**Dial pressure gauge for low-pressure gas, 0 to 10 kPa**

**Who needs it**
- Fitters and operators of gas trains, boilers, filters and exhaust lines. They need to see a few kilopascals at the pipe, with no electric supply.

**Reading**
- 0 to 10 kPa clockwise over 270°, to match the other dials on site.
- A mark every 0.2 kPa, at least 3 mm from centre to centre.
- Error no more than 0.15 kPa anywhere on the scale.
- Steady reading near burners and fans.

**Loads and duty**
- Dry air and natural gas, under pressure all year.
- A brief overload to 12 kPa must leave no lasting shift.

**On site**
- Screws upright into an M20 x 1.5 port: 20 mm shank, flat sealing end, spigot 6 mm across and 3 mm long to centre the washer. Tightened with a 22 mm spanner.
- The fitter opens the front by hand and corrects the zero with a screwdriver, by at least 0.5 kPa either way.
- -60 to +60 °C, dust and splashes (IP54). No rust in boiler houses, with no paint to keep up on the case.

**Size and mass**
- At most 115 mm across the face and 55 mm deep.
- At most 0.65 kg, since it hangs on its pipe.

**Business**
- 8,000 a year.
- Factory cost no more than €45.

**Our shop**
- We are instrument makers, working in sheet metal and small turned parts.
- Our finest gear hob is module 0.3.
- We have few calibration hands: no filing or bending to set a gauge.

---

## What 10 kPa leaves to work with

The permitted error, 0.15 kPa, is 1.5% of the range, or 4° of pointer. Little force is available, so the sensing element needs area, and friction and play must stay small. Fifty divisions over 270° are 5.4° each, so marks 3 mm apart need a radius of at least 32 mm; I put the ticks at 35 to 39 mm.

Trapped air is a second trap. In a sealed case its pressure changes by 101 kPa / 293 K = 0.34 kPa per degree, more than twice the permitted error. The case must breathe and still keep out dust and splashes.

## Choosing the layout

| Question | Chosen | Rejected, and why |
|---|---|---|
| Sensing element | Capsule of two corrugated discs, free diameter 58 mm: 10 kPa gives 26 N over its area | A curved tube of 10 mm bore gets 0.8 N on its end. A single disc gives half the travel |
| Capsule's place | Behind the movement, which the 55 mm depth allows | Beside it, a 60 mm capsule covers the pointer's axis even in a 115 mm case, whose radius is 57.5 mm |
| Drive to the movement | A ball pushed by the capsule | A pinned link adds two joints, and its length is set by bending |
| Zero | Tilt the whole movement with a screw | Reseating the pointer needs a puller; the fitter has a screwdriver |
| Case | Drawn 0.76 mm sheet | A 3 mm cast steel shell adds about 0.37 kg and breaks the mass limit |
| Front | Bayonet ring | A cut thread of 1.5 mm pitch is 0.9 mm deep, more than the sheet |

## One solid socket carries everything

The capsule is to travel 1.6 mm, so 0.15 kPa is only 0.024 mm at its centre. Thin sheet between capsule and movement could flex that much. Both therefore mount on the socket, a 22 mm square bar that also forms the thread and the spanner flats. The case is only welded round it.

A 2.5 mm passage climbs the socket at 4° to the capsule's port. A 0.2 mm orifice in a removable M4 damper calms pulsation and limits the leak from a burst capsule. It is only 0.55 mm long, to spare so fine a drill, and thread locker keeps gas from passing round the damper. Two M3 screws from behind pull the capsule's nipple onto an O-ring: 1.5 mm cord in a 1.15 mm recess, squeezed 23%. No tightening torque passes through the foil. The screws' heads stand outside, so they are 316 like the case; in 304 they would be the first metal to rust. Silicone sealant under the heads keeps water out of their holes.

## Capsule and its stop

Both discs are 0.08 mm half-hard 316L, with four waves 0.45 mm deep. A taller wave at the edge keeps bending away from the rim weld, which the heat softens. I estimate 1.6 mm of travel at 10 kPa, with 115 MPa at the weld against a yield of about 200 MPa.

At 1.76 mm, about 11 kPa, the foot of the contact pad meets two lugs of the movement's rear plate. The pointer then stands about 28° past the last mark.

The capsule sits 16 mm above the dial's centre. Its lower edge is then 14 mm below centre and leaves the zero screw, at 19 mm below, a clear way to the socket.

## From 1.6 mm to 270°

- The pad lifts a ball on a 5 mm crank. The shaft turns from -12° to asin(1.6/5 - sin 12°) = 6.4°, which is 18.4°.
- A 6.5 mm arm on that shaft pushes the sector's tail 4.2 mm from its arbor: 27°.
- 120 and 12 teeth give 10:1, so 270°.

With the module 0.3 hob, 10:1 needs 19.8 mm between centres. A 15:1 pair would need 28.8 mm, beyond the plate's top edge at 26.5 mm.

At half travel the linkage has given 48% of the sweep. That slow start offsets a capsule that stiffens as it fills.

A bronze hairspring, wound up by half a turn, holds every contact on one side. At full scale it gives 0.09 N mm, which is about 0.3 N at the pad.

Crank and arm use the same screwed pin. The cost aim decides this: one turned part does both jobs. A key in the arm's ball sets the span, 0.35/6.5 = 5% per turn, with no bending.

## Zero by a bending leaf

The movement stands on a 0.46 mm spring leaf that bends 16 mm below the zero screw. The pad is 51 mm above the bend. A 75° turn moves the plate 0.104 mm at the screw and 0.33 mm at the pad, about 2 kPa. A 25 N spring takes up the thread's play.

## A front that opens by hand

Six ribs in the ring hook behind the notched rim of the case. An 11° twist presses the glass onto a silicone gasket, squeezed 20%. The rim comes to rest on level lands of the ribs, so the gasket's push, about 140 N, cannot unwind the ring. A 5 mm breather hole carries a dust membrane.

## Materials and processes at 8,000 a year

| Pieces | Material | Process and what it asks |
|---|---|---|
| Socket | 316 | Sawn, gun drilled, turned, milled: one straight passage, open steps |
| Case, ring | 316 | Deep drawn: round corners; neck and ribs formed last |
| Diaphragms | 316L foil | One forming die for both; the rear one is then pierced |
| Nipple, pad, damper | 316 | Turned from bar |
| Movement plates | 304, 1.21 mm | Progressive die; drawn collars give thread length |
| Zero plate | 301 spring strip | Compound die: flat outline |
| Zero spring | 304 | Coiled |
| Sector | 304 | Stamped, reamed, hobbed |
| Pointer shaft | 303 | Turned, hobbed |
| Rocking shaft, pins, arbor, collet | 303 | Turned |
| Pillars, pointer hub | 304 | Turned; riveted or staked at assembly |
| Hairspring | Phosphor bronze | Coiled flat wire |
| Dial, pointer | 5052 aluminium | Stamped and painted; dial engraved |
| Window | Soda-lime glass, 3 mm | Cut, edge ground |
| Gasket | Silicone | Compression moulded |

Screws, lock nuts, the low-temperature nitrile O-ring and the ePTFE membrane are bought.

## Order of assembly

1. Weld the case to the socket. Fit O-ring and membrane.
2. Weld the capsule, leak-test it, and screw it in from behind, with sealant under the screw heads.
3. Build the movement, rivet its plates and screw on the zero plate.
4. Fit it over the zero spring, then fit the zero screw and the clamp screws.
5. Trim the span, then fit dial and pointer.
6. Fit gasket, glass, ring and damper. Check the zero.

## Check against the brief

| Target | Verdict |
|---|---|
| 0 to 10 kPa over 270° | Geometry gives 270° for 1.6 mm; the capsule's travel is to be tested |
| Marks 3 mm apart | Met: 3.3 mm between centres at the inner ends of the ticks |
| Error 0.15 kPa | To be tested at 20 °C. Not met at -60 or +60 °C by my estimate: steel stiffens about 0.04% per degree of cooling, so full scale reads about 0.32 kPa low at -60 °C and 0.16 kPa high at +60 °C. The buyer must say at what temperatures the limit applies; for the whole range the movement needs a compensator, which isn't in the model yet |
| Steady reading | To be tested |
| Dry air and natural gas, all year | 316 and nitrile suit both; drift is to be tested by a long hold at 10 kPa |
| Overload to 12 kPa | To be tested; about 138 MPa at the weld if stress grows with pressure |
| M20 x 1.5 port, 22 mm flats | Met: 20 mm shank, flat end, spigot 6 by 3 mm, 22 mm square |
| Zero ±0.5 kPa by screwdriver | Met: about 2 kPa either way |
| Front opened by hand | To be tested; estimated 1.8 N m |
| -60 to +60 °C | To be tested; the O-ring is the doubt in the cold: its maker must confirm the grade for -60 °C, or the rubber must change |
| IP54 | To be tested; the two capsule screws pass through the back, with sealant under their heads |
| No rust, unpainted case | To be tested; all outside metal is 316 |
| 115 mm across, 55 mm deep | Met: 101 and 49 mm |
| 0.65 kg | Met: 0.57 kg |
| No electric supply | Met |
| No filing or bending; module 0.3 | Met: span and zero are set by screws |
| 8,000 a year | Processes chosen for it; calibration time per gauge is still to be worked out |
| €45 | Not costed; drawn sheet, shared pins and one foil die serve it, but parts and labour must be priced before release |

Trade-offs I accept:

- The zero screw is coarse: 0.15 kPa is about 5° of turn. It has no outward stop, and the ring and glass must come off to reach it.
- The stop protects against a slight overload only. A heavy one ruins the capsule, whose burst pressure is still to be tested.
- The fine orifice clogs sooner than a wide one and slows the pointer; I estimate 2 s for the full sweep. The damper unscrews for cleaning.

One risk I don't accept: if the foil bursts or a weld cracks, natural gas leaves through the breather into a room with burners. The damper's orifice must hold that leak, tested with air at the highest pressure a failed regulator can send, within the 70 litres an hour allowed to gas regulators' breathers. Air passes a hole at no more than about 706 litres an hour for each mm² and each bar of absolute pressure. At 2 bar above the room's pressure, 0.2 mm therefore lets through at most 706 x 0.0314 x 3 = 67 litres an hour; 0.5 mm would let through about 415. A hole of 0.205 mm already reaches about 70, so each one must be gauged. After cleaning, the damper must go back with fresh thread locker; dry, its thread would let the leak past the orifice. It therefore needs a seat that seals without locker, which the model lacks.

The brief doesn't say what a failed regulator can send. I allow for 2 bar. Before release the buyer must confirm that figure, and the leak must be tested at it; a higher pressure needs a finer hole.

design.py (build123d, millimetres) builds the pieces and their assembly, and ends with product, the parts list, where each made piece names the folder of its shop programs. Its other words: bodies: what moves as one, the first standing still; joins: how the copies of a body hold; joints: a tree, each at 0 in the pose drawn; holds_by: the pair that keeps a setting, or hand, or load; stops: copies that meet at the end of a range; couples: gears, screws, belts and cables; followers: pushed along until they touch; springs: their two ends; order: each copy with the way it comes from, and how far; show: about six seconds of the product at work; stands: false if it is held, hung or bolted down; mounted: what a wall, door or bench holds; flexes: a piece that bends as the hinge; yearly: how many are made in a year; spec: the ratings, loads, sizes and flows of such a product; turn: leaves its place by turning. Part 1 of 2:

FILE: design.py
"""Capsule pressure gauge, 100 mm, 0 to 10 kPa, stainless case and capsule, bottom entry."""
from math import acos, atan2, cos, degrees, pi, radians, sin, sqrt, tan

from build123d import *

# Sizes are in the gauge's frame: X right and Y up from the dial's centre, Z forward from the back of the case.

# Small screws: thread, pitch, clearance hole
M2, M2_P, M2_CLEAR = 2, 0.4, 2.4
M3, M3_P, M3_CLEAR = 3, 0.5, 3.4
CLOSE = 0.1  # play of the holes that locate a piece
COLLAR_H = 0.8  # drawn collars give the M2 screws one diameter of thread

# Case
CASE_D, DEPTH, CASE_CORNER = 99, 49, 2.6
CASE_T, WELD_GAP = 0.76, 0.1
BACK_D = (54, 74)  # the back is dished in to bear on the socket
NECK_D, NECK_Z = 91, (33, 38)  # rolled in under the ring, so that the rim's flat lies under the glass
RIM_D, RIM_R, NOTCH_D, NOTCH_ARC = 99.8, 0.8, 97.4, 24  # notches in the rim let the ribs pass
BREATHER_D, BREATHER_AT = 5, (-19, -8)  # keeps the case at ambient pressure
VENT_D, VENT_T = 10, 0.3  # membrane that keeps dust and water out of it

# Bayonet ring and window
RING_D, RING_W, RING_RADII = 101, 17, [2.6, 1.5, 1]
OPENING_D, LIP_D, LIP_DROP, LIP_LAND = 85.6, 89.2, 1.1, 0.5
RIBS, RIB_FIRST, RIB_ENDS = 6, 30, [(-9.5, 39.5), (8.5, 45.2)]  # each end's place across the skirt, and its z
RIB_LAND, RIB_BEND = (-6.5, -2.5), 3  # level stretch on which the shut ring rests, so that it can't unwind
RING_T, RIB_DEPTH, RIB_R, RING_TWIST = 0.46, 0.8, 1, 11
GLASS_D, GLASS_T = 96, 3
GASKET_D, GASKET_SKIRT = 98.2, 2  # the skirt holds the glass and clears the ribs
GASKET_BORE, GASKET_PILOT = 87.4, 4.5  # the pilot plugs into the case's neck
GASKET_T, GASKET_SQUEEZE, BEAD_D, BEAD_R = 2.5, 0.5, 94, 0.8  # 40 Shore A; its bead presses with about 140 N

# Socket: M20 x 1.5 gauge shank with centring spigot, GOST 2405 / EN 837
SQUARE, SQUARE_BEVEL, AXIS_Z, SEAL_Y = 22, 20, 16, -87
THREAD_D, THREAD_P, THREAD_L = 20, 1.5, 20
UNDERCUT_D, UNDERCUT_L, SPIGOT_D, SPIGOT_L = 17.8, 2.5, 6, 3
LAND_Y, LAND_Z, STEP_Y, STEP_Z = -38, 26.5, -15, 26.3  # the zero plate's land, and the step that stops it
STEM_Y, STEM_Z, SEAT_Y, SEAT_Z = 26, 15.5, 5, 13  # stem, and its seat for the capsule
POCKET_D, SPRING_Z, HEAD_ROOM = 6, 21, 2.2  # pockets in the step for the zero spring and two screw heads
INLET_DRILL, INLET_DEPTH, INLET_TAP = 3.3, 9, 6.5
BORE_D, BORE_SLANT, BORE_OFFSET, BORE_L = 2.5, 4, 0.3, 106  # gas passage
PORT_D, PORT_DEPTH = 4, 5.4  # capsule port
ORING_BORE, ORING_CORD, RECESS_D, RECESS_DEPTH = 5, 1.5, 8.2, 1.15
M3_DRILL, M3_DEPTH, M3_TAP = 2.5, 6.2, 5.4
DAMPER_D, DAMPER_P, DAMPER_L, DAMPER_SLOT = 4, 0.7, 5, (0.6, 1)
ORIFICE_D, DAMPER_BORE, DAMPER_BORE_L = 0.2, 1.5, 4  # a burst capsule leaks at most 67 litres of air an hour at 2 bar

# Capsule: this foil and these waves give 1.6 mm of stroke at 10 kPa
CAPSULE_Y, CAPSULE_D, CAPSULE_RIM = 16, 60, 1  # above the zero screw
FOIL_T, DISH, STROKE = 0.08, 1.2, 1.6
EDGE_BEAD = 2  # the tall outer wave keeps bending out of the rim weld: 115 MPa there, 215 in the hard foil
WAVES, WAVE_START, WAVE_PITCH = 4, 5.7, 5.5
WAVE_DEPTH, WAVE_FLAT, WAVE_R = 0.45, 1.1, 1.2
NIPPLE_D, NIPPLE_L, NIPPLE_H, NIPPLE_BORE = PORT_D - CLOSE, 2.4, 4.3, 2
FLANGE_D, FLANGE_H, FLANGE_X, FLANGE_SCREW_L = 20, 3.8, 7, 12  # two screws from behind draw it onto the O-ring
LAND_D, PILOT_D, PILOT_H = 9, 4, 0.5  # the rear diaphragm's seat
PAD_D, PAD_H, PAD_FOOT_D, PAD_FOOT_H = 4, 2.5, 11, 0.5

# Zero setting: 75 degrees of the screw shift the reading by about 2 kPa
ZERO_Y, ZERO_L, ZERO_TURN = -19, 20, 75
LEAF_T, LEAF_ENDS = 0.46, (-45, STEP_Y)  # zero plate; its end butts on a shoulder of the socket
CLAMP_Y, CARRY_Y, FIX_X = -41, -27.5, 6  # its screws
PEGS, PEG_D, PEG_H = [(-7.5, -20), (7.5, -20)], 2.5, 0.4  # half-sheared pegs locate the movement on it
SPRING_D, SPRING_WIRE, SPRING_COILS, SPRING_FREE = 5.6, 0.8, 3, 7.8

# Frame of the movement
PLATE_T, PLATE_W, PLATE_ENDS, PLATE_CORNER = 1.21, 26, (-32, 26.5), 2
SEAT_D, REST_Y = 5.9, 10  # embossed seats for the zero screw and the dial
PILLARS, PILLAR_D, PLATE_GAP = [(-6.7, -10), (6.7, -10), (9, 21)], 4, 6.5
GROOVE_D, GROOVE_W = 3.6, 0.5  # the pillars' grooves for the hairspring's eye
TENON_D, TENON_HOLE, HEAD_D, HEAD_H = 2.4, 2.45, 3.6, 0.6
BEARING_D, FRONT_BEARING_D = 2, 2.5
LUG_W, LUG_Y, LUG_H, LUG_NOTCH = 6, (12, 28), 5, (-0.4, 4)  # lugs for the pivot screws
STOP_W, STOP_AT, RELIEF = 3, (2.5, 20), 1.5  # this lug and the lower one stop the pad's foot at 11 kPa
SLOT_X, SLOT_L, SLOT_W = -4.8, 3.4, 2.4  # the arm's slot
SPAN_X, SPAN_L, SPAN_W = -4.4, 6.4, 2.6  # the setting key reaches the arm through this slot in the front plate
PLAY, END_SHAKE, TIGHT, LEAD_IN = 0.04, 0.3, 0.025, 0.1  # fits

# Train: the stroke turns the rocking shaft 18.4, the sector 27 and the pointer 270 degrees
ROCKER_X, ROCKER_D, ROCKER_L, ROCKER_TILT = -5, 3.5, 15, 12
ROCKER_STOPS, SECTOR_STOPS = [-4.2, 22.6], [-5.1, 33.3]
PIVOT_L, NUT_AF, NUT_H = 4, 4, 1  # cone pivots and their lock nuts
CENTRE_D, CENTRE_ANGLE = 1.8, 118  # blunter than the pivots, which bear on their points
CRANK, ARM, ARM_OFFSET = 5, 6.5, 4.2  # levers of feeler, arm and sector's tail
PIN_D, PIN_P, PIN_L, PIN_NECK = 1.6, 0.35, 8.4, (1.1, 1.1)
BALL_D, BALL_W = 2.5, 1.8
KEY_AF, KEY_DEPTH, KEY_DRILL_L = 0.9, 1, 1.2  # a turn of the arm changes the span by 5 per cent
MODULE, PINION_TEETH, SECTOR_TEETH = 0.3, 12, 120
SHIFT, BACKLASH, PRESSURE_ANGLE = 0.35, 0.02, 20
ARBOR_ANGLE, ARBOR_D, SHAFT_D, PINION_W = 106, 3.5, 3, 2
SECTOR_T, SECTOR_GAPS, SECTOR_HUB, SECTOR_BORE = 1.21, (-13, 3), 5.6, 2.5
SECTOR_RIM, SECTOR_SPOKE, TAIL_L, TAIL_W = 2.5, 3, 7, 4
COLLET_D, COLLET_H, HAIR_T, HAIR_W = 5, 1.6, 0.1, 0.3
HAIR_TURNS, HAIR_PITCH, HAIR_PRELOAD, HOOK_ARC = 6, 1, 180, 300

# Dial and pointer
DIAL_D, DIAL_T, DIAL_HOLE = 87.5, 0.91, 5
ZERO_HOLE, DIAL_SCREW_X, DIAL_SCREW_Y = 6, 6, -23
SWEEP, DIVISIONS, MAJOR_EVERY, SCALE_R = 270, 50, 5, 39
TICK_L, MAJOR_L, TICK_W, TICK_VEE, HATCH = 4, 3.6, 0.6, 60, 0.45
BAND_R, BAND_L = 34.9, 4.8  # tolerance band at zero
NEEDLE_L, NEEDLE_TIP, COUNTER_L, COUNTER_W, BOSS_D = 38, 0.7, 22, 3.9, 7.5
HUB_D, HUB_HEAD, HUB_BEVEL, TIP_D, TIP_HOLE = 6, 1, 0.6, 1, 1.1
POINTER_T, HUB_SEAT, HUB_LIP = 0.46, 4, (4.8, 0.3)
HUB_Z, HUB_L, HUB_SHANK = 36.9, 4.8, 3.4
HUB_BORE, TAPER, HUB_GRIP, HUB_RESERVE = 2.25, 1 / 20, 2.8, 0.5  # self-holding taper
HUB_DRILL, HUB_DRILL_L = 2, 3.6
HUB_TIGHT = 0.012


def polar(r, angle):
    return r * cos(radians(angle)), r * sin(radians(angle))


# Places that follow from the sizes
FOOT_Y, SHOULDER_Y, BACK_Z = SEAL_Y - SPIGOT_L, SEAL_Y + THREAD_L, AXIS_Z - SQUARE / 2
GLASS_Z = DEPTH - LIP_DROP - RING_T - GLASS_T
RIM_Z = GLASS_Z - GASKET_T + GASKET_SQUEEZE - CASE_T
RIB_PATH_R = RING_D / 2 + RIB_R - RIB_DEPTH
RIB_Z = RIM_Z - sqrt((RIB_R + RING_T) ** 2 - (RIB_PATH_R - RIM_D / 2) ** 2)
NOTCH_START = degrees((RIB_LAND[1] - RIB_BEND / 5) / RIB_PATH_R)  # each lug ends where its rib rises again
CAPSULE_Z = SEAT_Z + NIPPLE_H + DISH
PAD_Z = CAPSULE_Z + DISH
ROCKER_Y, ROCKER_Z = sum(LUG_Y) / 2, PAD_Z + PAD_H + BALL_D / 2 + CRANK * sin(radians(ROCKER_TILT))
REAR_Z = LAND_Z + LEAF_T
STOP_STROKE = REAR_Z - LUG_H - PAD_Z - PAD_FOOT_H
WORKS_Z = REAR_Z + PLATE_T
FRONT_Z = WORKS_Z + PLATE_GAP
DIAL_Z = FRONT_Z + PLATE_T + COLLAR_H
ARBOR_X, ARBOR_Y = polar(MODULE * (PINION_TEETH + SECTOR_TEETH) / 2, ARBOR_ANGLE)
ARM_X, ARM_Y = ROCKER_X + ARM * sin(radians(ROCKER_TILT)), ARBOR_Y + ARM_OFFSET
SECTOR_H = round(ROCKER_Z + ARM - SECTOR_T / 2 - WORKS_Z, 1)
PINION_H = SECTOR_H + (SECTOR_T - PINION_W) / 2
PINION_R, SECTOR_R = MODULE * (PINION_TEETH / 2 + 1 + SHIFT), MODULE * (SECTOR_TEETH / 2 + 1 - SHIFT)
COLLET_Z = WORKS_Z + PINION_H + PINION_W
HAIR_Z = COLLET_Z + COLLET_H / 2
HAIR_RADII = [(COLLET_D + HAIR_T + k * HAIR_PITCH) / 2 for k in range(2 * HAIR_TURNS + 1)]
HOOK_R, RATIO = (GROOVE_D + HAIR_T) / 2, -SECTOR_TEETH / PINION_TEETH
POINTER_H = HUB_L - HUB_HEAD - POINTER_T
CENTRE_DEPTH = CENTRE_D / 2 / tan(radians(CENTRE_ANGLE / 2))
PIVOT_TIP = (ROCKER_L - PLAY) / 2 - CENTRE_DEPTH
CAPSULE_SCREWS = [(x, CAPSULE_Y) for x in (-FLANGE_X, FLANGE_X)]
CLAMP_SCREWS = [(x, CLAMP_Y) for x in (-FIX_X, FIX_X)]
CARRY_SCREWS = [(x, CARRY_Y) for x in (-FIX_X, FIX_X)]
DIAL_SCREWS = [(x, DIAL_SCREW_Y) for x in (-DIAL_SCREW_X, DIAL_SCREW_X)]
ZERO_ANGLE, DIVISION, TICK_DEPTH = 90 + SWEEP / 2, SWEEP / DIVISIONS, TICK_W / 2 / tan(radians(TICK_VEE / 2))
BORE_FROM, BORE_WAY = (0, FOOT_Y, AXIS_Z + BORE_OFFSET), (0, *polar(1, -BORE_SLANT))
# The scale's marks as they lie on +X: the two ends of each engraved stroke
TICK = [((SCALE_R - TICK_L, 0), (SCALE_R, 0))]
MAJOR = [((SCALE_R - TICK_L - MAJOR_L, y), (SCALE_R - TICK_L if y else SCALE_R, y)) for y in (-HATCH, 0, HATCH)]
BAND = [((BAND_R + x, -BAND_L / 2), (BAND_R + x, BAND_L / 2)) for x in (-HATCH, 0, HATCH)]

UP = (Align.CENTER, Align.CENTER, Align.MIN)
DOWN = (Align.CENTER, Align.CENTER, Align.MAX)


def turned(*outline):
    """A solid of revolution about Z, from the (diameter, z) corners of its outside."""
    with BuildPart() as body:
        with BuildSketch(Plane.XZ):
            Polygon((0, outline[0][1]), *[(d / 2, z) for d, z in outline], (0, outline[-1][1]), align=None)
        revolve(axis=Axis.Z)
    return body.part


def drilled(d, depth, angle=118):
    """The room of a blind drilled hole, down from z = 0."""
    with BuildPart() as room:
        Cylinder(d / 2, depth, align=DOWN)
        with Locations((0, 0, -depth)):
            Cone(0, d / 2, d / 2 / tan(radians(angle / 2)), align=DOWN)
    return room.part


def tooth_gap(teeth, shift):
    """The gap between two involute teeth, on +X."""
    pitch_r, alpha = MODULE * teeth / 2, radians(PRESSURE_ANGLE)
    base_r, root_r, top_r = pitch_r * cos(alpha), pitch_r + MODULE * (shift - 1.25), pitch_r + MODULE * (shift + 1.1)

    def flank(r):
        roll = acos(min(1, base_r / r))
        half = (pi / 2 - 2 * shift * tan(alpha) + BACKLASH / MODULE) / teeth
        return polar(r, degrees(half + tan(roll) - roll - tan(alpha) + alpha))

    start_r = max(base_r, root_r)
    with BuildSketch() as gap:
        with BuildLine():
            Polyline((root_r, 0), *[flank(r) for r in sorted({root_r, start_r})])
            ThreePointArc(flank(start_r), flank((start_r + top_r) / 2), flank(top_r))
            Line(flank(top_r), (top_r, 0))
            mirror(about=Plane.XZ)
        make_face()
    return gap.sketch


def pressed(thickness, radii, *corners):
    """A round pressing, from the (r, z) corners of one face and their radii; the sheet lies to their left."""
    with BuildPart() as shell:
        with BuildSketch(Plane.XZ):
            with BuildLine():
                FilletPolyline(*corners, radius=radii)
                offset(amount=thickness, side=Side.LEFT)
            make_face()
        revolve(axis=Axis.Z)
    return shell.part


def case_cup(radii, *mouth):
    """The dished back and the wall, which goes on through the (r, z) corners of the mouth."""
    back = [(0, BACK_Z - CASE_T), (BACK_D[0] / 2, BACK_Z - CASE_T), (BACK_D[1] / 2, 0), (CASE_D / 2, 0)]
    return pressed(CASE_T, [CASE_CORNER] * 3 + radii, *back, *mouth)


NECK = [(CASE_D / 2, NECK_Z[0]), (NECK_D / 2, NECK_Z[1]), (NECK_D / 2, RIM_Z)]


def make_case(mouth=NECK, wider=0):
    """The rim turns out at the mouth's last corner; until the neck is rolled in, it is wider by so much."""
    rim_z = mouth[-1][1]
    with BuildPart() as case:
        add(case_cup([CASE_CORNER] * (len(mouth) - 1) + [RIM_R], *mouth, ((RIM_D + wider) / 2, rim_z)))
        with BuildSketch(Plane.XY.offset(rim_z)):  # the notches leave six bayonet lugs on the rim
            with PolarLocations(0, RIBS, RIB_FIRST + NOTCH_START):
                Polygon((0, 0), (CASE_D, 0), polar(CASE_D, NOTCH_ARC), align=None)
            Circle((NOTCH_D + wider) / 2, mode=Mode.SUBTRACT)
        extrude(amount=CASE_T, mode=Mode.SUBTRACT)
        with BuildSketch(Plane.XZ.offset(BACK_D[1] / 2)), Locations((0, AXIS_Z)):
            Rectangle(SQUARE + 2 * WELD_GAP, SQUARE + 2 * WELD_GAP)
        extrude(amount=CASE_D, mode=Mode.SUBTRACT)
        with Locations(*CAPSULE_SCREWS):
            Hole(M3_CLEAR / 2)
        with Locations(BREATHER_AT):
            Hole(BREATHER_D / 2)
    return case.part


RING = [(RING_D / 2, -RING_W), (RING_D / 2, 0), (LIP_D / 2, 0), (OPENING_D / 2 + LIP_LAND, -LIP_DROP), (OPENING_D / 2, -LIP_DROP)]


def ring_cup():
    """The ring before its ribs are indented; its face lies on z = 0."""
    return pressed(RING_T, RING_RADII, *RING)


def rib(radius, beyond=0):
    """A round bead on the skirt at +X: lead-in, level land, and the steep rise that ends the twist."""
    corners = [RIB_ENDS[0], *[(y, RIB_Z) for y in RIB_LAND], RIB_ENDS[1]]
    start, *land, end = [Vector(0, y, z - DEPTH) for y, z in corners]
    with BuildLine() as flat:
        FilletPolyline(start + (start - land[0]).normalized() * beyond, *land, end + (end - land[1]).normalized() * beyond, radius=RIB_BEND)
    skirt = Face.extrude(Edge.make_circle(RIB_PATH_R, start_angle=-RIB_FIRST, end_angle=RIB_FIRST), (0, 0, -RING_W))
    path = flat.wire().project_to_shape(skirt, (1, 0, 0))[0]
    with BuildPart() as bead:
        with BuildSketch(Plane(path @ 0, z_dir=path % 0, x_dir=(path % 0).cross(Vector(0, 0, 1)))):
            Circle(radius)
        sweep(path=path)
    return bead.part


def make_bayonet_ring():
    ridge, groove = rib(RIB_R + RING_T, RING_T), rib(RIB_R)
    with BuildPart() as ring:
        with PolarLocations(0, RIBS, RIB_FIRST):
            add(ridge)
        Cylinder(RING_D / 2 - RING_T / 2, RING_W, align=DOWN, mode=Mode.INTERSECT)
        add(ring_cup())
        with PolarLocations(0, RIBS, RIB_FIRST):
            add(groove, mode=Mode.SUBTRACT)
    return ring.part


def make_window():
    with BuildPart() as window:
        Cylinder(GLASS_D / 2, GLASS_T, align=UP)
    return window.part


def make_window_gasket():
    """The glass lies on z = 0; the bead behind it is squeezed onto the flat of the case's rim."""
    pilot_d, leg_z = NECK_D - 2 * CASE_T, BEAD_R - GASKET_T
    with BuildPart() as gasket:
        add(turned((pilot_d, -GASKET_PILOT), (pilot_d, leg_z), (GASKET_D, leg_z), (GASKET_D, GASKET_SKIRT)))
        with Locations((0, 0, leg_z)):
            Torus(BEAD_D / 2, BEAD_R)
        Cylinder(GLASS_D / 2, GASKET_SKIRT, align=UP, mode=Mode.SUBTRACT)
        Hole(GASKET_BORE / 2)
    return gasket.part


def shank_outline():
    """The socket's turned end: (diameter, y) from the spigot to past the corners of the square."""
    lead, corners = (THREAD_D - UNDERCUT_D) / 2, 1.5 * SQUARE
    return [(SPIGOT_D - 0.6, FOOT_Y), (SPIGOT_D, FOOT_Y + 0.3), (SPIGOT_D, SEAL_Y), (UNDERCUT_D, SEAL_Y),
            (THREAD_D, SEAL_Y + lead), (THREAD_D, SHOULDER_Y - UNDERCUT_L - lead), (UNDERCUT_D, SHOULDER_Y - UNDERCUT_L),
            (UNDERCUT_D, SHOULDER_Y), (SQUARE - 0.2, SHOULDER_Y),
            (corners, SHOULDER_Y + (corners - SQUARE) / 2 * tan(radians(SQUARE_BEVEL)))]


def make_socket():
    with BuildPart() as socket:
        with BuildSketch(Plane.YZ):  # from the top: capsule's seat, stem, step, land and shoulder
            Polygon((FOOT_Y, BACK_Z), (STEM_Y, BACK_Z), (STEM_Y, SEAT_Z), (SEAT_Y, SEAT_Z), (SEAT_Y, STEM_Z), (STEP_Y, STEM_Z),
                    (STEP_Y, STEP_Z), (LAND_Y, STEP_Z), (LAND_Y, LAND_Z), (LEAF_ENDS[0], LAND_Z),
                    (LEAF_ENDS[0], BACK_Z + SQUARE), (FOOT_Y, BACK_Z + SQUARE), align=None)
        extrude(amount=SQUARE / 2, both=True)
        with BuildSketch(Plane.XY.offset(AXIS_Z)):
            Polygon((0, FOOT_Y), *[(d / 2, y) for d, y in shank_outline()], (SQUARE, STEM_Y), (0, STEM_Y), align=None)
        revolve(axis=Axis((0, 0, AXIS_Z), (0, 1, 0)), mode=Mode.INTERSECT)
        with Locations(Plane((0, FOOT_Y, AXIS_Z), z_dir=(0, -1, 0))):  # inlet, tapped for the damper
            CounterBoreHole(INLET_DRILL / 2, DAMPER_D / 2, INLET_TAP, INLET_DEPTH)
        with Locations((0, CAPSULE_Y, SEAT_Z)):  # capsule port with the O-ring's recess
            add(drilled(PORT_D, PORT_DEPTH, 140), mode=Mode.SUBTRACT)
            Hole(RECESS_D / 2, RECESS_DEPTH)
        with Locations(*CAPSULE_SCREWS):
            Hole(M3_CLEAR / 2)
        with Locations((0, ZERO_Y, STEP_Z)):
            Hole(POCKET_D / 2, STEP_Z - SPRING_Z)
        with Locations(*[(x, y, STEP_Z) for x, y in CARRY_SCREWS]):
            Hole(POCKET_D / 2, HEAD_ROOM)
        with Locations((0, ZERO_Y, SPRING_Z), *[(x, y, LAND_Z) for x, y in CLAMP_SCREWS]):
            add(drilled(M3_DRILL, M3_DEPTH, 140), mode=Mode.SUBTRACT)
            Hole(M3 / 2, M3_TAP)
        with Locations(Plane(BORE_FROM, z_dir=BORE_WAY)):  # gas passage
            Cylinder(BORE_D / 2, BORE_L, align=UP, mode=Mode.SUBTRACT)
    return socket.part


DAMPER = [(DAMPER_D - 1, 0), (DAMPER_D, 0.5), (DAMPER_D, DAMPER_L - 0.5), (DAMPER_D - 1, DAMPER_L)]


def make_damper():
    with BuildPart() as damper:
        add(turned(*DAMPER))
        Hole(ORIFICE_D / 2)
        with Locations((0, 0, DAMPER_L)):
            add(drilled(DAMPER_BORE, DAMPER_BORE_L), mode=Mode.SUBTRACT)
            Box(DAMPER_D, *DAMPER_SLOT, align=DOWN, mode=Mode.SUBTRACT)
    return damper.part


NIPPLE_STUD = [(NIPPLE_D - 0.4, -NIPPLE_L), (NIPPLE_D, 0.2 - NIPPLE_L), (NIPPLE_D, 0), (FLANGE_D, 0), (FLANGE_D, FLANGE_H)]
NIPPLE_LAND = [(LAND_D, FLANGE_H), (LAND_D, NIPPLE_H), (PILOT_D, NIPPLE_H), (PILOT_D, NIPPLE_H + PILOT_H)]


def make_capsule_nipple():
    with BuildPart() as nipple:
        add(turned(*NIPPLE_STUD, *NIPPLE_LAND))
        Hole(NIPPLE_BORE / 2)
        with GridLocations(2 * FLANGE_X, 0, 2, 1):
            Hole(M3 / 2)
    return nipple.part


def make_front_diaphragm():
    """A corrugated dish; its rim lies on z = 0."""
    crest, slope = DISH - FOIL_T, WAVE_PITCH / 2 - WAVE_FLAT
    wave = [(0, crest), (slope, crest - WAVE_DEPTH), (WAVE_PITCH / 2, crest - WAVE_DEPTH), (WAVE_PITCH / 2 + slope, crest)]
    *corners, (bead_r, _) = [(WAVE_START + k * WAVE_PITCH + r, z) for k in range(WAVES) for r, z in wave]
    bead = [(r, EDGE_BEAD - FOIL_T) for r in (bead_r, bead_r + WAVE_FLAT)]
    return pressed(FOIL_T, WAVE_R, (0, crest), *corners, *bead, (CAPSULE_D / 2 - CAPSULE_RIM, 0), (CAPSULE_D / 2, 0))


def make_rear_diaphragm():
    with BuildPart() as diaphragm:
        add(make_front_diaphragm())
        Hole((PILOT_D + WELD_GAP) / 2)
    return diaphragm.part


PAD = [(PAD_FOOT_D, 0), (PAD_FOOT_D, PAD_FOOT_H), (PAD_D, PAD_FOOT_H), (PAD_D, PAD_H - 0.2), (PAD_D - 0.4, PAD_H)]


def make_contact_pad():
    return turned(*PAD)


def make_zero_plate():
    with BuildPart() as plate:
        with BuildSketch(), Locations((0, sum(LEAF_ENDS) / 2)):
            RectangleRounded(SQUARE, LEAF_ENDS[1] - LEAF_ENDS[0], PLATE_CORNER)
        extrude(amount=LEAF_T)
        with Locations(*CLAMP_SCREWS):
            Hole((M3 + CLOSE) / 2)
        with Locations(*PEGS):
            Hole((PEG_D + CLOSE) / 2)
        with Locations((0, ZERO_Y)):
            Hole(M3_CLEAR / 2)
        with Locations(*CARRY_SCREWS):
            Hole(M2_CLEAR / 2)
    return plate.part


def make_zero_spring():
    with BuildPart() as spring:
        Cylinder(SPRING_D / 2, LAND_Z - SPRING_Z, align=UP)
        Hole(SPRING_D / 2 - SPRING_WIRE)
    return spring.part


def movement_plate():
    """What both plates share: the outline and the pillar holes."""
    with BuildPart() as plate:
        with BuildSketch(), Locations((0, sum(PLATE_ENDS) / 2)):
            RectangleRounded(PLATE_W, PLATE_ENDS[1] - PLATE_ENDS[0], PLATE_CORNER)
        extrude(amount=PLATE_T)
        with Locations(*PILLARS):
            Hole(TENON_HOLE / 2)
    return plate.part


def lug(width):
    """A lug bent back at a radius of one thickness; its inner face lies on y = 0 and its root toward -Y."""
    with BuildPart() as tab:
        with BuildSketch(Plane.YZ) as section:
            Polygon((-RELIEF, 0), (0, 0), (0, -LUG_H), (PLATE_T, -LUG_H), (PLATE_T, PLATE_T), (-RELIEF, PLATE_T), align=None)
            for corner in 0, PLATE_T:
                fillet(section.vertices().sort_by_distance((corner, corner))[0], corner + PLATE_T)
        extrude(amount=width / 2, both=True)
    return tab.part


def make_rear_plate():
    pivot_lug, stop_lug = lug(LUG_W), lug(STOP_W)
    with BuildPart() as plate:
        add(movement_plate())
        with BuildSketch():  # the lower lug and the stop are folded out of these notches
            with Locations(LUG_NOTCH):
                Rectangle(PLATE_W, LUG_Y[0] + RELIEF - LUG_NOTCH[1], align=(Align.MAX, Align.MIN))
            with Locations((STOP_AT[0], STOP_AT[1] - RELIEF)):
                Rectangle(STOP_W + 2 * RELIEF, PLATE_W, align=UP[1:])
        extrude(amount=PLATE_T, mode=Mode.SUBTRACT)
        add([Pos(ROCKER_X, LUG_Y[0]) * Rot(Z=180) * pivot_lug, Pos(ROCKER_X, LUG_Y[1]) * pivot_lug, Pos(*STOP_AT) * stop_lug])
        with Locations(Plane((ROCKER_X, ROCKER_Y, ROCKER_Z - REAR_Z), z_dir=(0, 1, 0))):
            Hole(M2 / 2)
        with BuildSketch(), Locations((SLOT_X, ARM_Y)):  # its ends stop the arm before the teeth leave mesh
            SlotOverall(SLOT_L, SLOT_W)
        extrude(amount=PLATE_T, mode=Mode.SUBTRACT)
        with Locations((0, 0), (ARBOR_X, ARBOR_Y)):
            Hole(BEARING_D / 2)
        with Locations((0, ZERO_Y)):
            Hole(M3_CLEAR / 2)
        with Locations(*CARRY_SCREWS):
            Cylinder((M2 + PLATE_T) / 2, PLATE_T + COLLAR_H, align=UP)
            Hole(M2 / 2)
        for z, mode in (0, Mode.ADD), (PLATE_T, Mode.SUBTRACT):
            with Locations(*[(x, y, z) for x, y in PEGS]):
                Cylinder(PEG_D / 2, PEG_H, align=DOWN, mode=mode)
    return plate.part


def make_front_plate():
    with BuildPart() as plate:
        add(movement_plate())
        for z, mode in (PLATE_T, Mode.ADD), (0, Mode.SUBTRACT):  # the dial lies on the upper seat and on both collars
            with BuildSketch(Plane.XY.offset(z)), Locations((0, ZERO_Y), (0, REST_Y)):
                Circle(SEAT_D / 2 + COLLAR_H)
            extrude(amount=COLLAR_H, taper=45, mode=mode)
        with BuildSketch(), Locations((SPAN_X, ARM_Y)):
            SlotOverall(SPAN_L, SPAN_W)
        extrude(amount=PLATE_T, mode=Mode.SUBTRACT)
        Hole(FRONT_BEARING_D / 2)
        with Locations((ARBOR_X, ARBOR_Y)):
            Hole(BEARING_D / 2)
        with Locations((0, ZERO_Y)):
            Hole(M3_CLEAR / 2)
        with Locations(*DIAL_SCREWS):
            Cylinder((M2 + PLATE_T) / 2, PLATE_T + COLLAR_H, align=UP)
            Hole(M2 / 2)
    return plate.part


def make_pillar(head_d=HEAD_D, head_h=HEAD_H):
    with BuildPart() as pillar:
        Cylinder(PILLAR_D / 2, PLATE_GAP / 2, align=UP)
        with Locations((0, 0, FRONT_Z - HAIR_Z)):
            Cylinder(PILLAR_D, GROOVE_W, mode=Mode.SUBTRACT)
            Cylinder(GROOVE_D / 2, GROOVE_W)
        Cylinder(TENON_D / 2, PLATE_T, align=DOWN)
        with Locations((0, 0, -PLATE_T)):  # riveted head
            Cylinder(head_d / 2, head_h, align=DOWN)
        mirror(about=Plane.XY.offset(PLATE_GAP / 2))
    return pillar.part


def make_rocking_shaft():
    """Along Y, with the feeler's hole along X and the arm's along Z."""
    with BuildPart() as shaft:
        with BuildSketch():  # a centre in each end
            Polygon((0, 0), (ROCKER_D / 2, 0), (ROCKER_D / 2, ROCKER_L / 2), (CENTRE_D / 2, ROCKER_L / 2),
                    (0, ROCKER_L / 2 - CENTRE_DEPTH), align=None)
            mirror(about=Plane.XZ)
        revolve(axis=Axis.Y)
        with Locations(Plane((0, CAPSULE_Y - ROCKER_Y, 0), z_dir=(1, 0, 0)), (0, ARM_Y - ROCKER_Y)):
            Hole(PIN_D / 2)
    return shaft.part


def make_feeler_pin():
    """The ball's centre is the origin; the M1.6 shank points to +Z, and a hexagon key sets it from the ball's end."""
    neck_d, neck_end = PIN_NECK[0], BALL_W / 2 + PIN_NECK[1]
    with BuildPart() as pin:
        Sphere(BALL_D / 2)
        Box(2 * BALL_D, 2 * BALL_D, BALL_W, mode=Mode.INTERSECT)
        add(turned((neck_d, 0), (neck_d, neck_end), (PIN_D, neck_end), (PIN_D, PIN_L - 0.2), (PIN_D - 0.4, PIN_L)))
        with Locations((0, 0, -BALL_W / 2)):
            add(drilled(KEY_AF, KEY_DRILL_L), rotation=(180, 0, 0), mode=Mode.SUBTRACT)
        with BuildSketch(Plane.XY.offset(-BALL_W / 2)):
            RegularPolygon(KEY_AF / 2, 6, major_radius=False)
        extrude(amount=KEY_DEPTH, mode=Mode.SUBTRACT)
    return pin.part


def sector_blank():
    """The arbor is the origin, and at rest the pinion lies on +X."""
    first, last = [(k + side) * 360 / SECTOR_TEETH for k, side in zip(SECTOR_GAPS, (-0.65, 0.65))]
    tail_angle = degrees(atan2(ARM_OFFSET, ARM_X - ARBOR_X)) - ARBOR_ANGLE + 180
    with BuildSketch() as blank:
        Circle(SECTOR_R)
        Circle(SECTOR_R - SECTOR_RIM, mode=Mode.SUBTRACT)
        Polygon((0, 0), polar(2 * SECTOR_R, first), polar(2 * SECTOR_R, last), align=None, mode=Mode.INTERSECT)
        with Locations(Rot(Z=(first + last) / 2)):
            Rectangle(SECTOR_R - SECTOR_RIM / 2, SECTOR_SPOKE, align=(Align.MIN, Align.CENTER))
        Circle(SECTOR_HUB / 2)
        with Locations(Rot(Z=tail_angle) * Pos(0, BALL_D / 2)):  # the arm's ball bears on the tail's edge
            Rectangle(TAIL_L, TAIL_W, align=Align.MIN)
        fillet([v for v in blank.vertices() if Vector(v).length < SECTOR_R - 1], SECTOR_T / 2)
    return blank.sketch


def make_sector():
    blank, gap = sector_blank(), tooth_gap(SECTOR_TEETH, -SHIFT)
    with BuildPart() as sector:
        with BuildSketch():
            add(blank)
            with Locations(*[Rot(Z=k * 360 / SECTOR_TEETH) for k in range(SECTOR_GAPS[0], SECTOR_GAPS[1] + 1)]):
                add(gap, mode=Mode.SUBTRACT)
        extrude(amount=SECTOR_T)
        Hole(SECTOR_BORE / 2)
    return sector.part


def stepped(start, *steps):
    """The corners of a shaft that begins at z = start and has each (diameter, z of its end) in turn."""
    corners = []
    for (d, end), (next_d, _) in zip(steps, [*steps[1:], (0, 0)]):
        corners += [(d, start), (d, end - 2 * LEAD_IN), (d - LEAD_IN, end)] if d - next_d > 0.5 else [(d, start), (d, end)]
        start = end
    return corners


ARBOR = stepped(-PLATE_T, (BEARING_D - PLAY, END_SHAKE / 2), (ARBOR_D, SECTOR_H), (SECTOR_BORE + TIGHT, PLATE_GAP - END_SHAKE / 2),
                (BEARING_D - PLAY, PLATE_GAP + PLATE_T))
SHAFT = stepped(-PLATE_T, (BEARING_D - PLAY, END_SHAKE / 2), (SHAFT_D, PINION_H), (2 * PINION_R, PINION_H + PINION_W),
                (SHAFT_D + TIGHT, PLATE_GAP - END_SHAKE / 2), (FRONT_BEARING_D - PLAY, PLATE_GAP + PLATE_T + END_SHAKE))
SHAFT += [(HUB_BORE + HUB_TIGHT - TAPER * z, HUB_Z - WORKS_Z + z) for z in (-HUB_RESERVE, HUB_GRIP)]
SHAFT += stepped(SHAFT[-1][1], (TIP_D, HUB_Z + HUB_L - WORKS_Z))


def make_sector_arbor():
    return turned(*ARBOR)


def make_pointer_shaft():
    gap = tooth_gap(PINION_TEETH, SHIFT)
    with BuildPart() as shaft:
        add(turned(*SHAFT))
        with BuildSketch(Plane.XY.offset(PINION_H)), PolarLocations(0, PINION_TEETH, 180 / PINION_TEETH):
            add(gap)
        extrude(amount=PINION_W, mode=Mode.SUBTRACT)
    return shaft.part


def make_collet():
    with BuildPart() as collet:
        Cylinder(COLLET_D / 2, COLLET_H, align=UP)
        Hole(SHAFT_D / 2)
    return collet.part


def make_hairspring():
    """A spiral of half turns: the first hugs the collet, and the tail hooks round a pillar."""
    with BuildPart() as spring:
        with BuildLine():
            for k, r in enumerate(HAIR_RADII):
                CenterArc((k % 2 * HAIR_PITCH / 2, 0), r, k % 2 * 180, 180)
            Line((-r, 0), (-r, PILLARS[0][1]))
            CenterArc(PILLARS[0], HOOK_R, 180, HOOK_ARC)
        with BuildSketch(Plane.XZ), Locations((HAIR_RADII[0], 0)):
            Rectangle(HAIR_T, HAIR_W)
        sweep()
    return spring.part


def engraved(strokes):
    """The room of V grooves below z = 0."""
    with BuildPart() as grooves:
        for start, end in strokes:
            along = Vector(end) - Vector(start)
            with BuildSketch(Plane(start, x_dir=(0, 0, -1), z_dir=along)):
                Polygon((0, -TICK_W / 2), (TICK_DEPTH, 0), (0, TICK_W / 2), align=None)
            extrude(amount=along.length)
            with Locations(start, end):
                Cone(0, TICK_W / 2, TICK_DEPTH, align=DOWN)
    return grooves.part


def make_dial():
    tick, major, zero = engraved(TICK), engraved(MAJOR), engraved(MAJOR + BAND)
    with BuildPart() as dial:
        Cylinder(DIAL_D / 2, DIAL_T, align=UP)
        Hole(DIAL_HOLE / 2)
        with Locations((0, ZERO_Y)):
            Hole(ZERO_HOLE / 2)
        with Locations(*DIAL_SCREWS):
            Hole((M2 + CLOSE) / 2)
        marks = [zero] + [tick if k % MAJOR_EVERY else major for k in range(1, DIVISIONS + 1)]
        add([Pos(Z=DIAL_T) * Rot(Z=ZERO_ANGLE - k * DIVISION) * mark for k, mark in enumerate(marks)], mode=Mode.SUBTRACT)
    return dial.part


def make_pointer():
    with BuildPart() as pointer:
        with BuildSketch() as outline:
            Polygon((-COUNTER_L, -COUNTER_W / 2), (NEEDLE_L, -NEEDLE_TIP / 2), (NEEDLE_L, NEEDLE_TIP / 2),
                    (-COUNTER_L, COUNTER_W / 2), align=None)
            Circle(BOSS_D / 2)
            fillet(outline.vertices(), 0.25)
        extrude(amount=POINTER_T)
        Hole((HUB_SEAT + PLAY) / 2)
    return pointer.part


HUB_TAPER = [(HUB_BORE - TAPER * z, z) for z in (0, HUB_GRIP + HUB_RESERVE)]


def make_pointer_hub(lip=HUB_LIP):
    """The lip behind the pointer is staked out of the seat."""
    with BuildPart() as hub:
        Cylinder(HUB_SHANK / 2, HUB_L, align=UP)
        with Locations((0, 0, POINTER_H)):
            Cylinder(lip[0] / 2, lip[1], align=DOWN)
            Cylinder(HUB_SEAT / 2, POINTER_T, align=UP)
        with Locations((0, 0, HUB_L)):
            Cylinder(HUB_D / 2, HUB_HEAD, align=DOWN)
        chamfer(hub.edges().sort_by(Axis.Z)[-1], HUB_BEVEL)
        add(drilled(HUB_DRILL, HUB_DRILL_L), rotation=(180, 0, 0), mode=Mode.SUBTRACT)
        add(turned(*HUB_TAPER), mode=Mode.SUBTRACT)
        Hole(TIP_HOLE / 2)
    return hub.part


def make_o_ring():
    with BuildPart() as ring:
        Torus((ORING_BORE + ORING_CORD) / 2, ORING_CORD / 2)
    return ring.part


def make_pivot_screw():
    """ISO 7434 slotted set screw M2; its cone point is the origin."""
    with BuildPart() as screw:
        add(turned((0.2, 0.1), (M2, M2 / 2), (M2, PIVOT_L + 0.1)))
        with Locations((0, 0, PIVOT_L + 0.1)):
            Box(3, 0.25, 0.7, align=DOWN, mode=Mode.SUBTRACT)
    return screw.part


def make_lock_nut():
    """ISO 4035 thin nut M2."""
    with BuildPart() as nut:
        with BuildSketch():
            RegularPolygon(NUT_AF / 2, 6, major_radius=False)
        extrude(amount=NUT_H)
        Hole(M2 / 2)
    return nut.part


def make_vent_membrane():
    return turned((VENT_D, 0), (VENT_D, VENT_T))


def make_pan_screw(d, length):
    """ISO 7045 pan head screw with a cross recess."""
    head_d, head_h = {M2: (4, 1.6), M3: (5.6, 2.4)}[d]
    with BuildPart() as screw:
        Cylinder(head_d / 2, head_h, align=UP)
        fillet(screw.edges().sort_by(Axis.Z)[-1], head_h / 2)
        Cylinder(d / 2, length, align=DOWN)
        for plane in Plane.XZ, Plane.YZ:
            with BuildSketch(plane), Locations((0, head_h)):
                Polygon((-0.28 * head_d, 0), (-0.15 * d, -0.55 * d), (0.15 * d, -0.55 * d), (0.28 * head_d, 0), align=None)
            extrude(amount=d / 8, both=True, mode=Mode.SUBTRACT)
    return screw.part


def world(x, y, z):
    """A point of the gauge's frame, with the gauge standing on its spigot and facing -y."""
    return [x, -z, y - FOOT_Y]


def at(x, y, z, turn=0):
    return Location(world(x, y, z), (90, 0, turn))

if __name__ == "__main__":
    rocker = at(ROCKER_X, ROCKER_Y, ROCKER_Z) * Rot(Y=ROCKER_TILT)
    pillar, feeler_pin, pivot_screw = make_pillar(), make_feeler_pin(), make_pivot_screw()
    assembly = Compound(children=[
        at(0, 0, 0) * make_socket(),  # Socket-1
        at(0, 0, 0) * make_case(),  # Case-1
        at(*BREATHER_AT, BACK_Z) * make_vent_membrane(),  # Vent membrane-1
        at(0, 0, DEPTH) * make_bayonet_ring(),  # Bayonet ring-1
        at(0, 0, GLASS_Z) * make_window(),  # Window-1
        at(0, 0, GLASS_Z) * make_window_gasket(),  # Window gasket-1
        at(0, FOOT_Y + DAMPER_L, AXIS_Z) * Rot(X=90) * make_damper(),  # Damper-1
        at(0, CAPSULE_Y, SEAT_Z - RECESS_DEPTH / 2) * make_o_ring(),  # O-ring-1
        at(0, CAPSULE_Y, SEAT_Z) * make_capsule_nipple(),  # Capsule nipple-1
        *[at(x, y, BACK_Z - CASE_T) * Rot(X=180) * make_pan_screw(M3, FLANGE_SCREW_L) for x, y in CAPSULE_SCREWS],  # Capsule screw
        at(0, CAPSULE_Y, CAPSULE_Z) * Rot(X=180) * make_rear_diaphragm(),  # Rear diaphragm-1
        at(0, CAPSULE_Y, CAPSULE_Z) * make_front_diaphragm(),  # Front diaphragm-1
        at(0, CAPSULE_Y, PAD_Z) * make_contact_pad(),  # Contact pad-1
        at(0, 0, LAND_Z) * make_zero_plate(),  # Zero plate-1
        at(0, ZERO_Y, SPRING_Z) * make_zero_spring(),  # Zero spring-1
        at(0, ZERO_Y, DIAL_Z) * make_pan_screw(M3, ZERO_L),  # Zero screw-1
        *[at(x, y, REAR_Z) * make_pan_screw(M3, 5) for x, y in CLAMP_SCREWS],  # Plate screw
        *[at(x, y, LAND_Z) * Rot(X=180) * make_pan_screw(M2, 3) for x, y in CARRY_SCREWS],  # Movement screw
        at(0, 0, REAR_Z) * make_rear_plate(),  # Rear plate-1
        at(0, 0, FRONT_Z) * make_front_plate(),  # Front plate-1
        *[at(x, y, WORKS_Z) * pillar for x, y in PILLARS],  # Pillar
        rocker * make_rocking_shaft(),  # Rocking shaft-1
        *[rocker * Rot(X=side) * Pos(Z=PIVOT_TIP) * pivot_screw for side in (90, -90)],  # Pivot screw
        *[at(ROCKER_X, y, ROCKER_Z) * Rot(X=side) * Pos(Z=PLATE_T) * make_lock_nut() for y, side in zip(LUG_Y, (90, -90))],  # Lock nut
        rocker * Pos(CRANK, CAPSULE_Y - ROCKER_Y, 0) * Rot(Y=-90) * feeler_pin,  # Feeler pin-1
        rocker * Pos(0, ARM_Y - ROCKER_Y, ARM) * Rot(X=180) * feeler_pin,  # Feeler pin-2
        at(ARBOR_X, ARBOR_Y, WORKS_Z) * make_sector_arbor(),  # Sector arbor-1
        at(ARBOR_X, ARBOR_Y, WORKS_Z + SECTOR_H, ARBOR_ANGLE - 180) * make_sector(),  # Sector-1
        at(0, 0, WORKS_Z, ARBOR_ANGLE) * make_pointer_shaft(),  # Pointer shaft-1
        at(0, 0, COLLET_Z) * make_collet(),  # Collet-1
        at(0, 0, HAIR_Z) * make_hairspring(),  # Hairspring-1
        at(0, 0, DIAL_Z) * make_dial(),  # Dial-1
        *[at(x, y, DIAL_Z + DIAL_T) * make_pan_screw(M2, 3) for x, y in DIAL_SCREWS],  # Dial screw
        at(0, 0, HUB_Z) * make_pointer_hub(),  # Pointer hub-1
        at(0, 0, HUB_Z + POINTER_H, ZERO_ANGLE) * make_pointer(),  # Pointer-1
    ])

FRONT, BACK, ABOVE, BELOW = [0, -1, 0], [0, 1, 0], [0, 0, 1], [0, 0, -1]
FEELER_WAY, ARM_WAY = [*polar(1, ROCKER_TILT), 0], [*polar(1, ROCKER_TILT - 90), 0]
MADE = {  # material, finish
    "Socket": ("stainless steel 316", "stainless steel"),
    "Case": ("stainless steel 316", "stainless steel"),
    "Bayonet ring": ("stainless steel 316", "stainless steel"),
    "Window": ("soda-lime glass", "clear"),
    "Window gasket": ("silicone", "grey rubber"),
    "Damper": ("stainless steel 316", "stainless steel"),
    "Capsule nipple": ("stainless steel 316", "stainless steel"),
    "Rear diaphragm": ("stainless steel 316L", "stainless steel"),  # foil rolled half hard, not annealed
    "Front diaphragm": ("stainless steel 316L", "stainless steel"),  # foil rolled half hard, not annealed
    "Contact pad": ("stainless steel 316", "stainless steel"),
    "Zero plate": ("stainless spring steel 301", "stainless steel"),
    "Zero spring": ("stainless steel 304", "stainless steel"),
    "Rear plate": ("stainless steel 304", "stainless steel"),
    "Front plate": ("stainless steel 304", "stainless steel"),
    "Pillar": ("stainless steel 304", "stainless steel"),
    "Rocking shaft": ("stainless steel 303", "stainless steel"),
    "Feeler pin": ("stainless steel 303", "stainless steel"),
    "Sector arbor": ("stainless steel 303", "stainless steel"),
    "Sector": ("stainless steel 304", "stainless steel"),
    "Pointer shaft": ("stainless steel 303", "stainless steel"),
    "Collet": ("stainless steel 303", "stainless steel"),
    "Hairspring": ("phosphor bronze", "bronze"),
    "Dial": ("aluminium 5052-H32", "white paint"),
    "Pointer hub": ("stainless steel 304", "stainless steel"),
    "Pointer": ("aluminium 5052-H32", "black paint"),
}
TRAITS = {"Rear diaphragm": {"flexible": True}, "Front diaphragm": {"flexible": True}, "Zero plate": {"flexible": True},
          "Hairspring": {"flexible": True}, "Pillar": {"set": True}, "Pointer hub": {"set": True},
          "Dial": {"inside": "black paint"}}  # only the engraved ticks are filled black


def thread(male, d, pitch, start, end):
    return {"male": male, "d": d, "pitch": pitch, "from": start, "to": end}


def put(copies, way, travel):
    return {"put": copies.split(", "), "from": way, "travel": travel}


THREADS = {
    "Socket": [thread(True, THREAD_D, THREAD_P, [0, SEAL_Y, AXIS_Z], [0, SHOULDER_Y - UNDERCUT_L, AXIS_Z]),
               thread(False, DAMPER_D, DAMPER_P, [0, FOOT_Y, AXIS_Z], [0, FOOT_Y + INLET_TAP, AXIS_Z])],
    "Damper": [thread(True, DAMPER_D, DAMPER_P, [0, 0, 0], [0, 0, DAMPER_L])],
    "Capsule nipple": [thread(False, M3, M3_P, [x, 0, 0], [x, 0, FLANGE_H]) for x, _ in CAPSULE_SCREWS],
    "Feeler pin": [thread(True, PIN_D, PIN_P, [0, 0, BALL_W / 2 + PIN_NECK[1]], [0, 0, PIN_L])],
    "Rocking shaft": [thread(False, PIN_D, PIN_P, *[[s * ROCKER_D / 2, CAPSULE_Y - ROCKER_Y, 0] for s in (1, -1)]),
                      thread(False, PIN_D, PIN_P, *[[0, ARM_Y - ROCKER_Y, s * ROCKER_D / 2] for s in (1, -1)])],
}

product = {
    "name": "Capsule pressure gauge, 100 mm, 0 to 10 kPa",
    "yearly": 8000,
    "pieces": {
        **{name: {"folder": name.lower().replace(" ", "_"), "material": material, "finish": finish,
                  "threads": THREADS.get(name, []), **TRAITS.get(name, {})} for name, (material, finish) in MADE.items()},
        "O-ring": {"bought": f"ORING {ORING_BORE}x{ORING_CORD}", "material": "rubber NBR"},  # low-temperature nitrile, 70 Shore A
        "Vent membrane": {"bought": "self-adhesive ePTFE vent 10 mm", "material": "PTFE", "finish": "white plastic", "grams": 0.02},
        "Lock nut": {"bought": "ISO4035 M2", "material": "stainless steel 304", "finish": "stainless steel"},
        "Zero screw": {"bought": f"ISO7045 M3x{ZERO_L}", "material": "stainless steel 304", "finish": "stainless steel"},
        "Capsule screw": {"bought": f"ISO7045 M3x{FLANGE_SCREW_L}", "material": "stainless steel 316", "finish": "stainless steel"},
        "Plate screw": {"bought": "ISO7045 M3x5", "material": "stainless steel 304", "finish": "stainless steel"},
        "Movement screw": {"bought": "ISO7045 M2x3", "material": "stainless steel 304", "finish": "stainless steel"},
        "Dial screw": {"bought": "ISO7045 M2x3", "material": "stainless steel 304", "finish": "stainless steel"},
        "Pivot screw": {"bought": "slotted cone-point set screw ISO 7434 M2x4", "material": "stainless steel 303",
                        "finish": "stainless steel", "grams": 0.1, "threads": [thread(True, M2, M2_P, [0, 0, M2 / 2], [0, 0, PIVOT_L])]},
    },
    "bodies": {
        "frame": ["Socket-1"],
        "ring": ["Bayonet ring-1"],
        "pad": ["Contact pad-1"],
        "zero screw": ["Zero screw-1"],
        "movement": ["Rear plate-1", "Front plate-1", "Pillar-1", "Pillar-2", "Pillar-3", "Pivot screw-1", "Pivot screw-2",
                     "Lock nut-1", "Lock nut-2", "Movement screw-1", "Movement screw-2", "Dial-1", "Dial screw-1", "Dial screw-2"],
        "rocker": ["Rocking shaft-1", "Feeler pin-1", "Feeler pin-2"],
        "sector": ["Sector arbor-1", "Sector-1"],
        "pointer": ["Pointer shaft-1", "Collet-1", "Hairspring-1", "Pointer hub-1", "Pointer-1"],
    },
    "joins": [
        ["Case-1", "Socket-1", "weld"],  # argon arc, all round
        ["Rear diaphragm-1", "Capsule nipple-1", "weld"],  # the capsule's three seams are laser welded
        ["Front diaphragm-1", "Contact pad-1", "weld"],
        ["Front diaphragm-1", "Rear diaphragm-1", "weld"],
        *[[f"Pillar-{n}", plate, "stake"] for n in (1, 2, 3) for plate in ("Rear plate-1", "Front plate-1")],
        ["Vent membrane-1", "Case-1", "glue"],  # by its own adhesive ring
        # These hang on their threads; the glue is removable thread locker, put on pivots and feeler pins once they are set
        *[[copy, "Socket-1", "glue"] for copy in ("Damper-1", "Plate screw-1", "Plate screw-2")],
        *[[f"{screw}-{n}", tapped, "glue"] for n in (1, 2) for screw, tapped in [
            ("Pivot screw", "Rear plate-1"), ("Movement screw", "Rear plate-1"),
            ("Dial screw", "Front plate-1"), ("Feeler pin", "Rocking shaft-1")]],
        ["Sector arbor-1", "Sector-1", "press"],
        ["Pointer shaft-1", "Collet-1", "press"],
        ["Hairspring-1", "Collet-1", "solder"],
        ["Pointer hub-1", "Pointer-1", "stake"],
        ["Pointer shaft-1", "Pointer hub-1", "press"],  # a friction taper, pushed on by hand and pulled for calibration
    ],
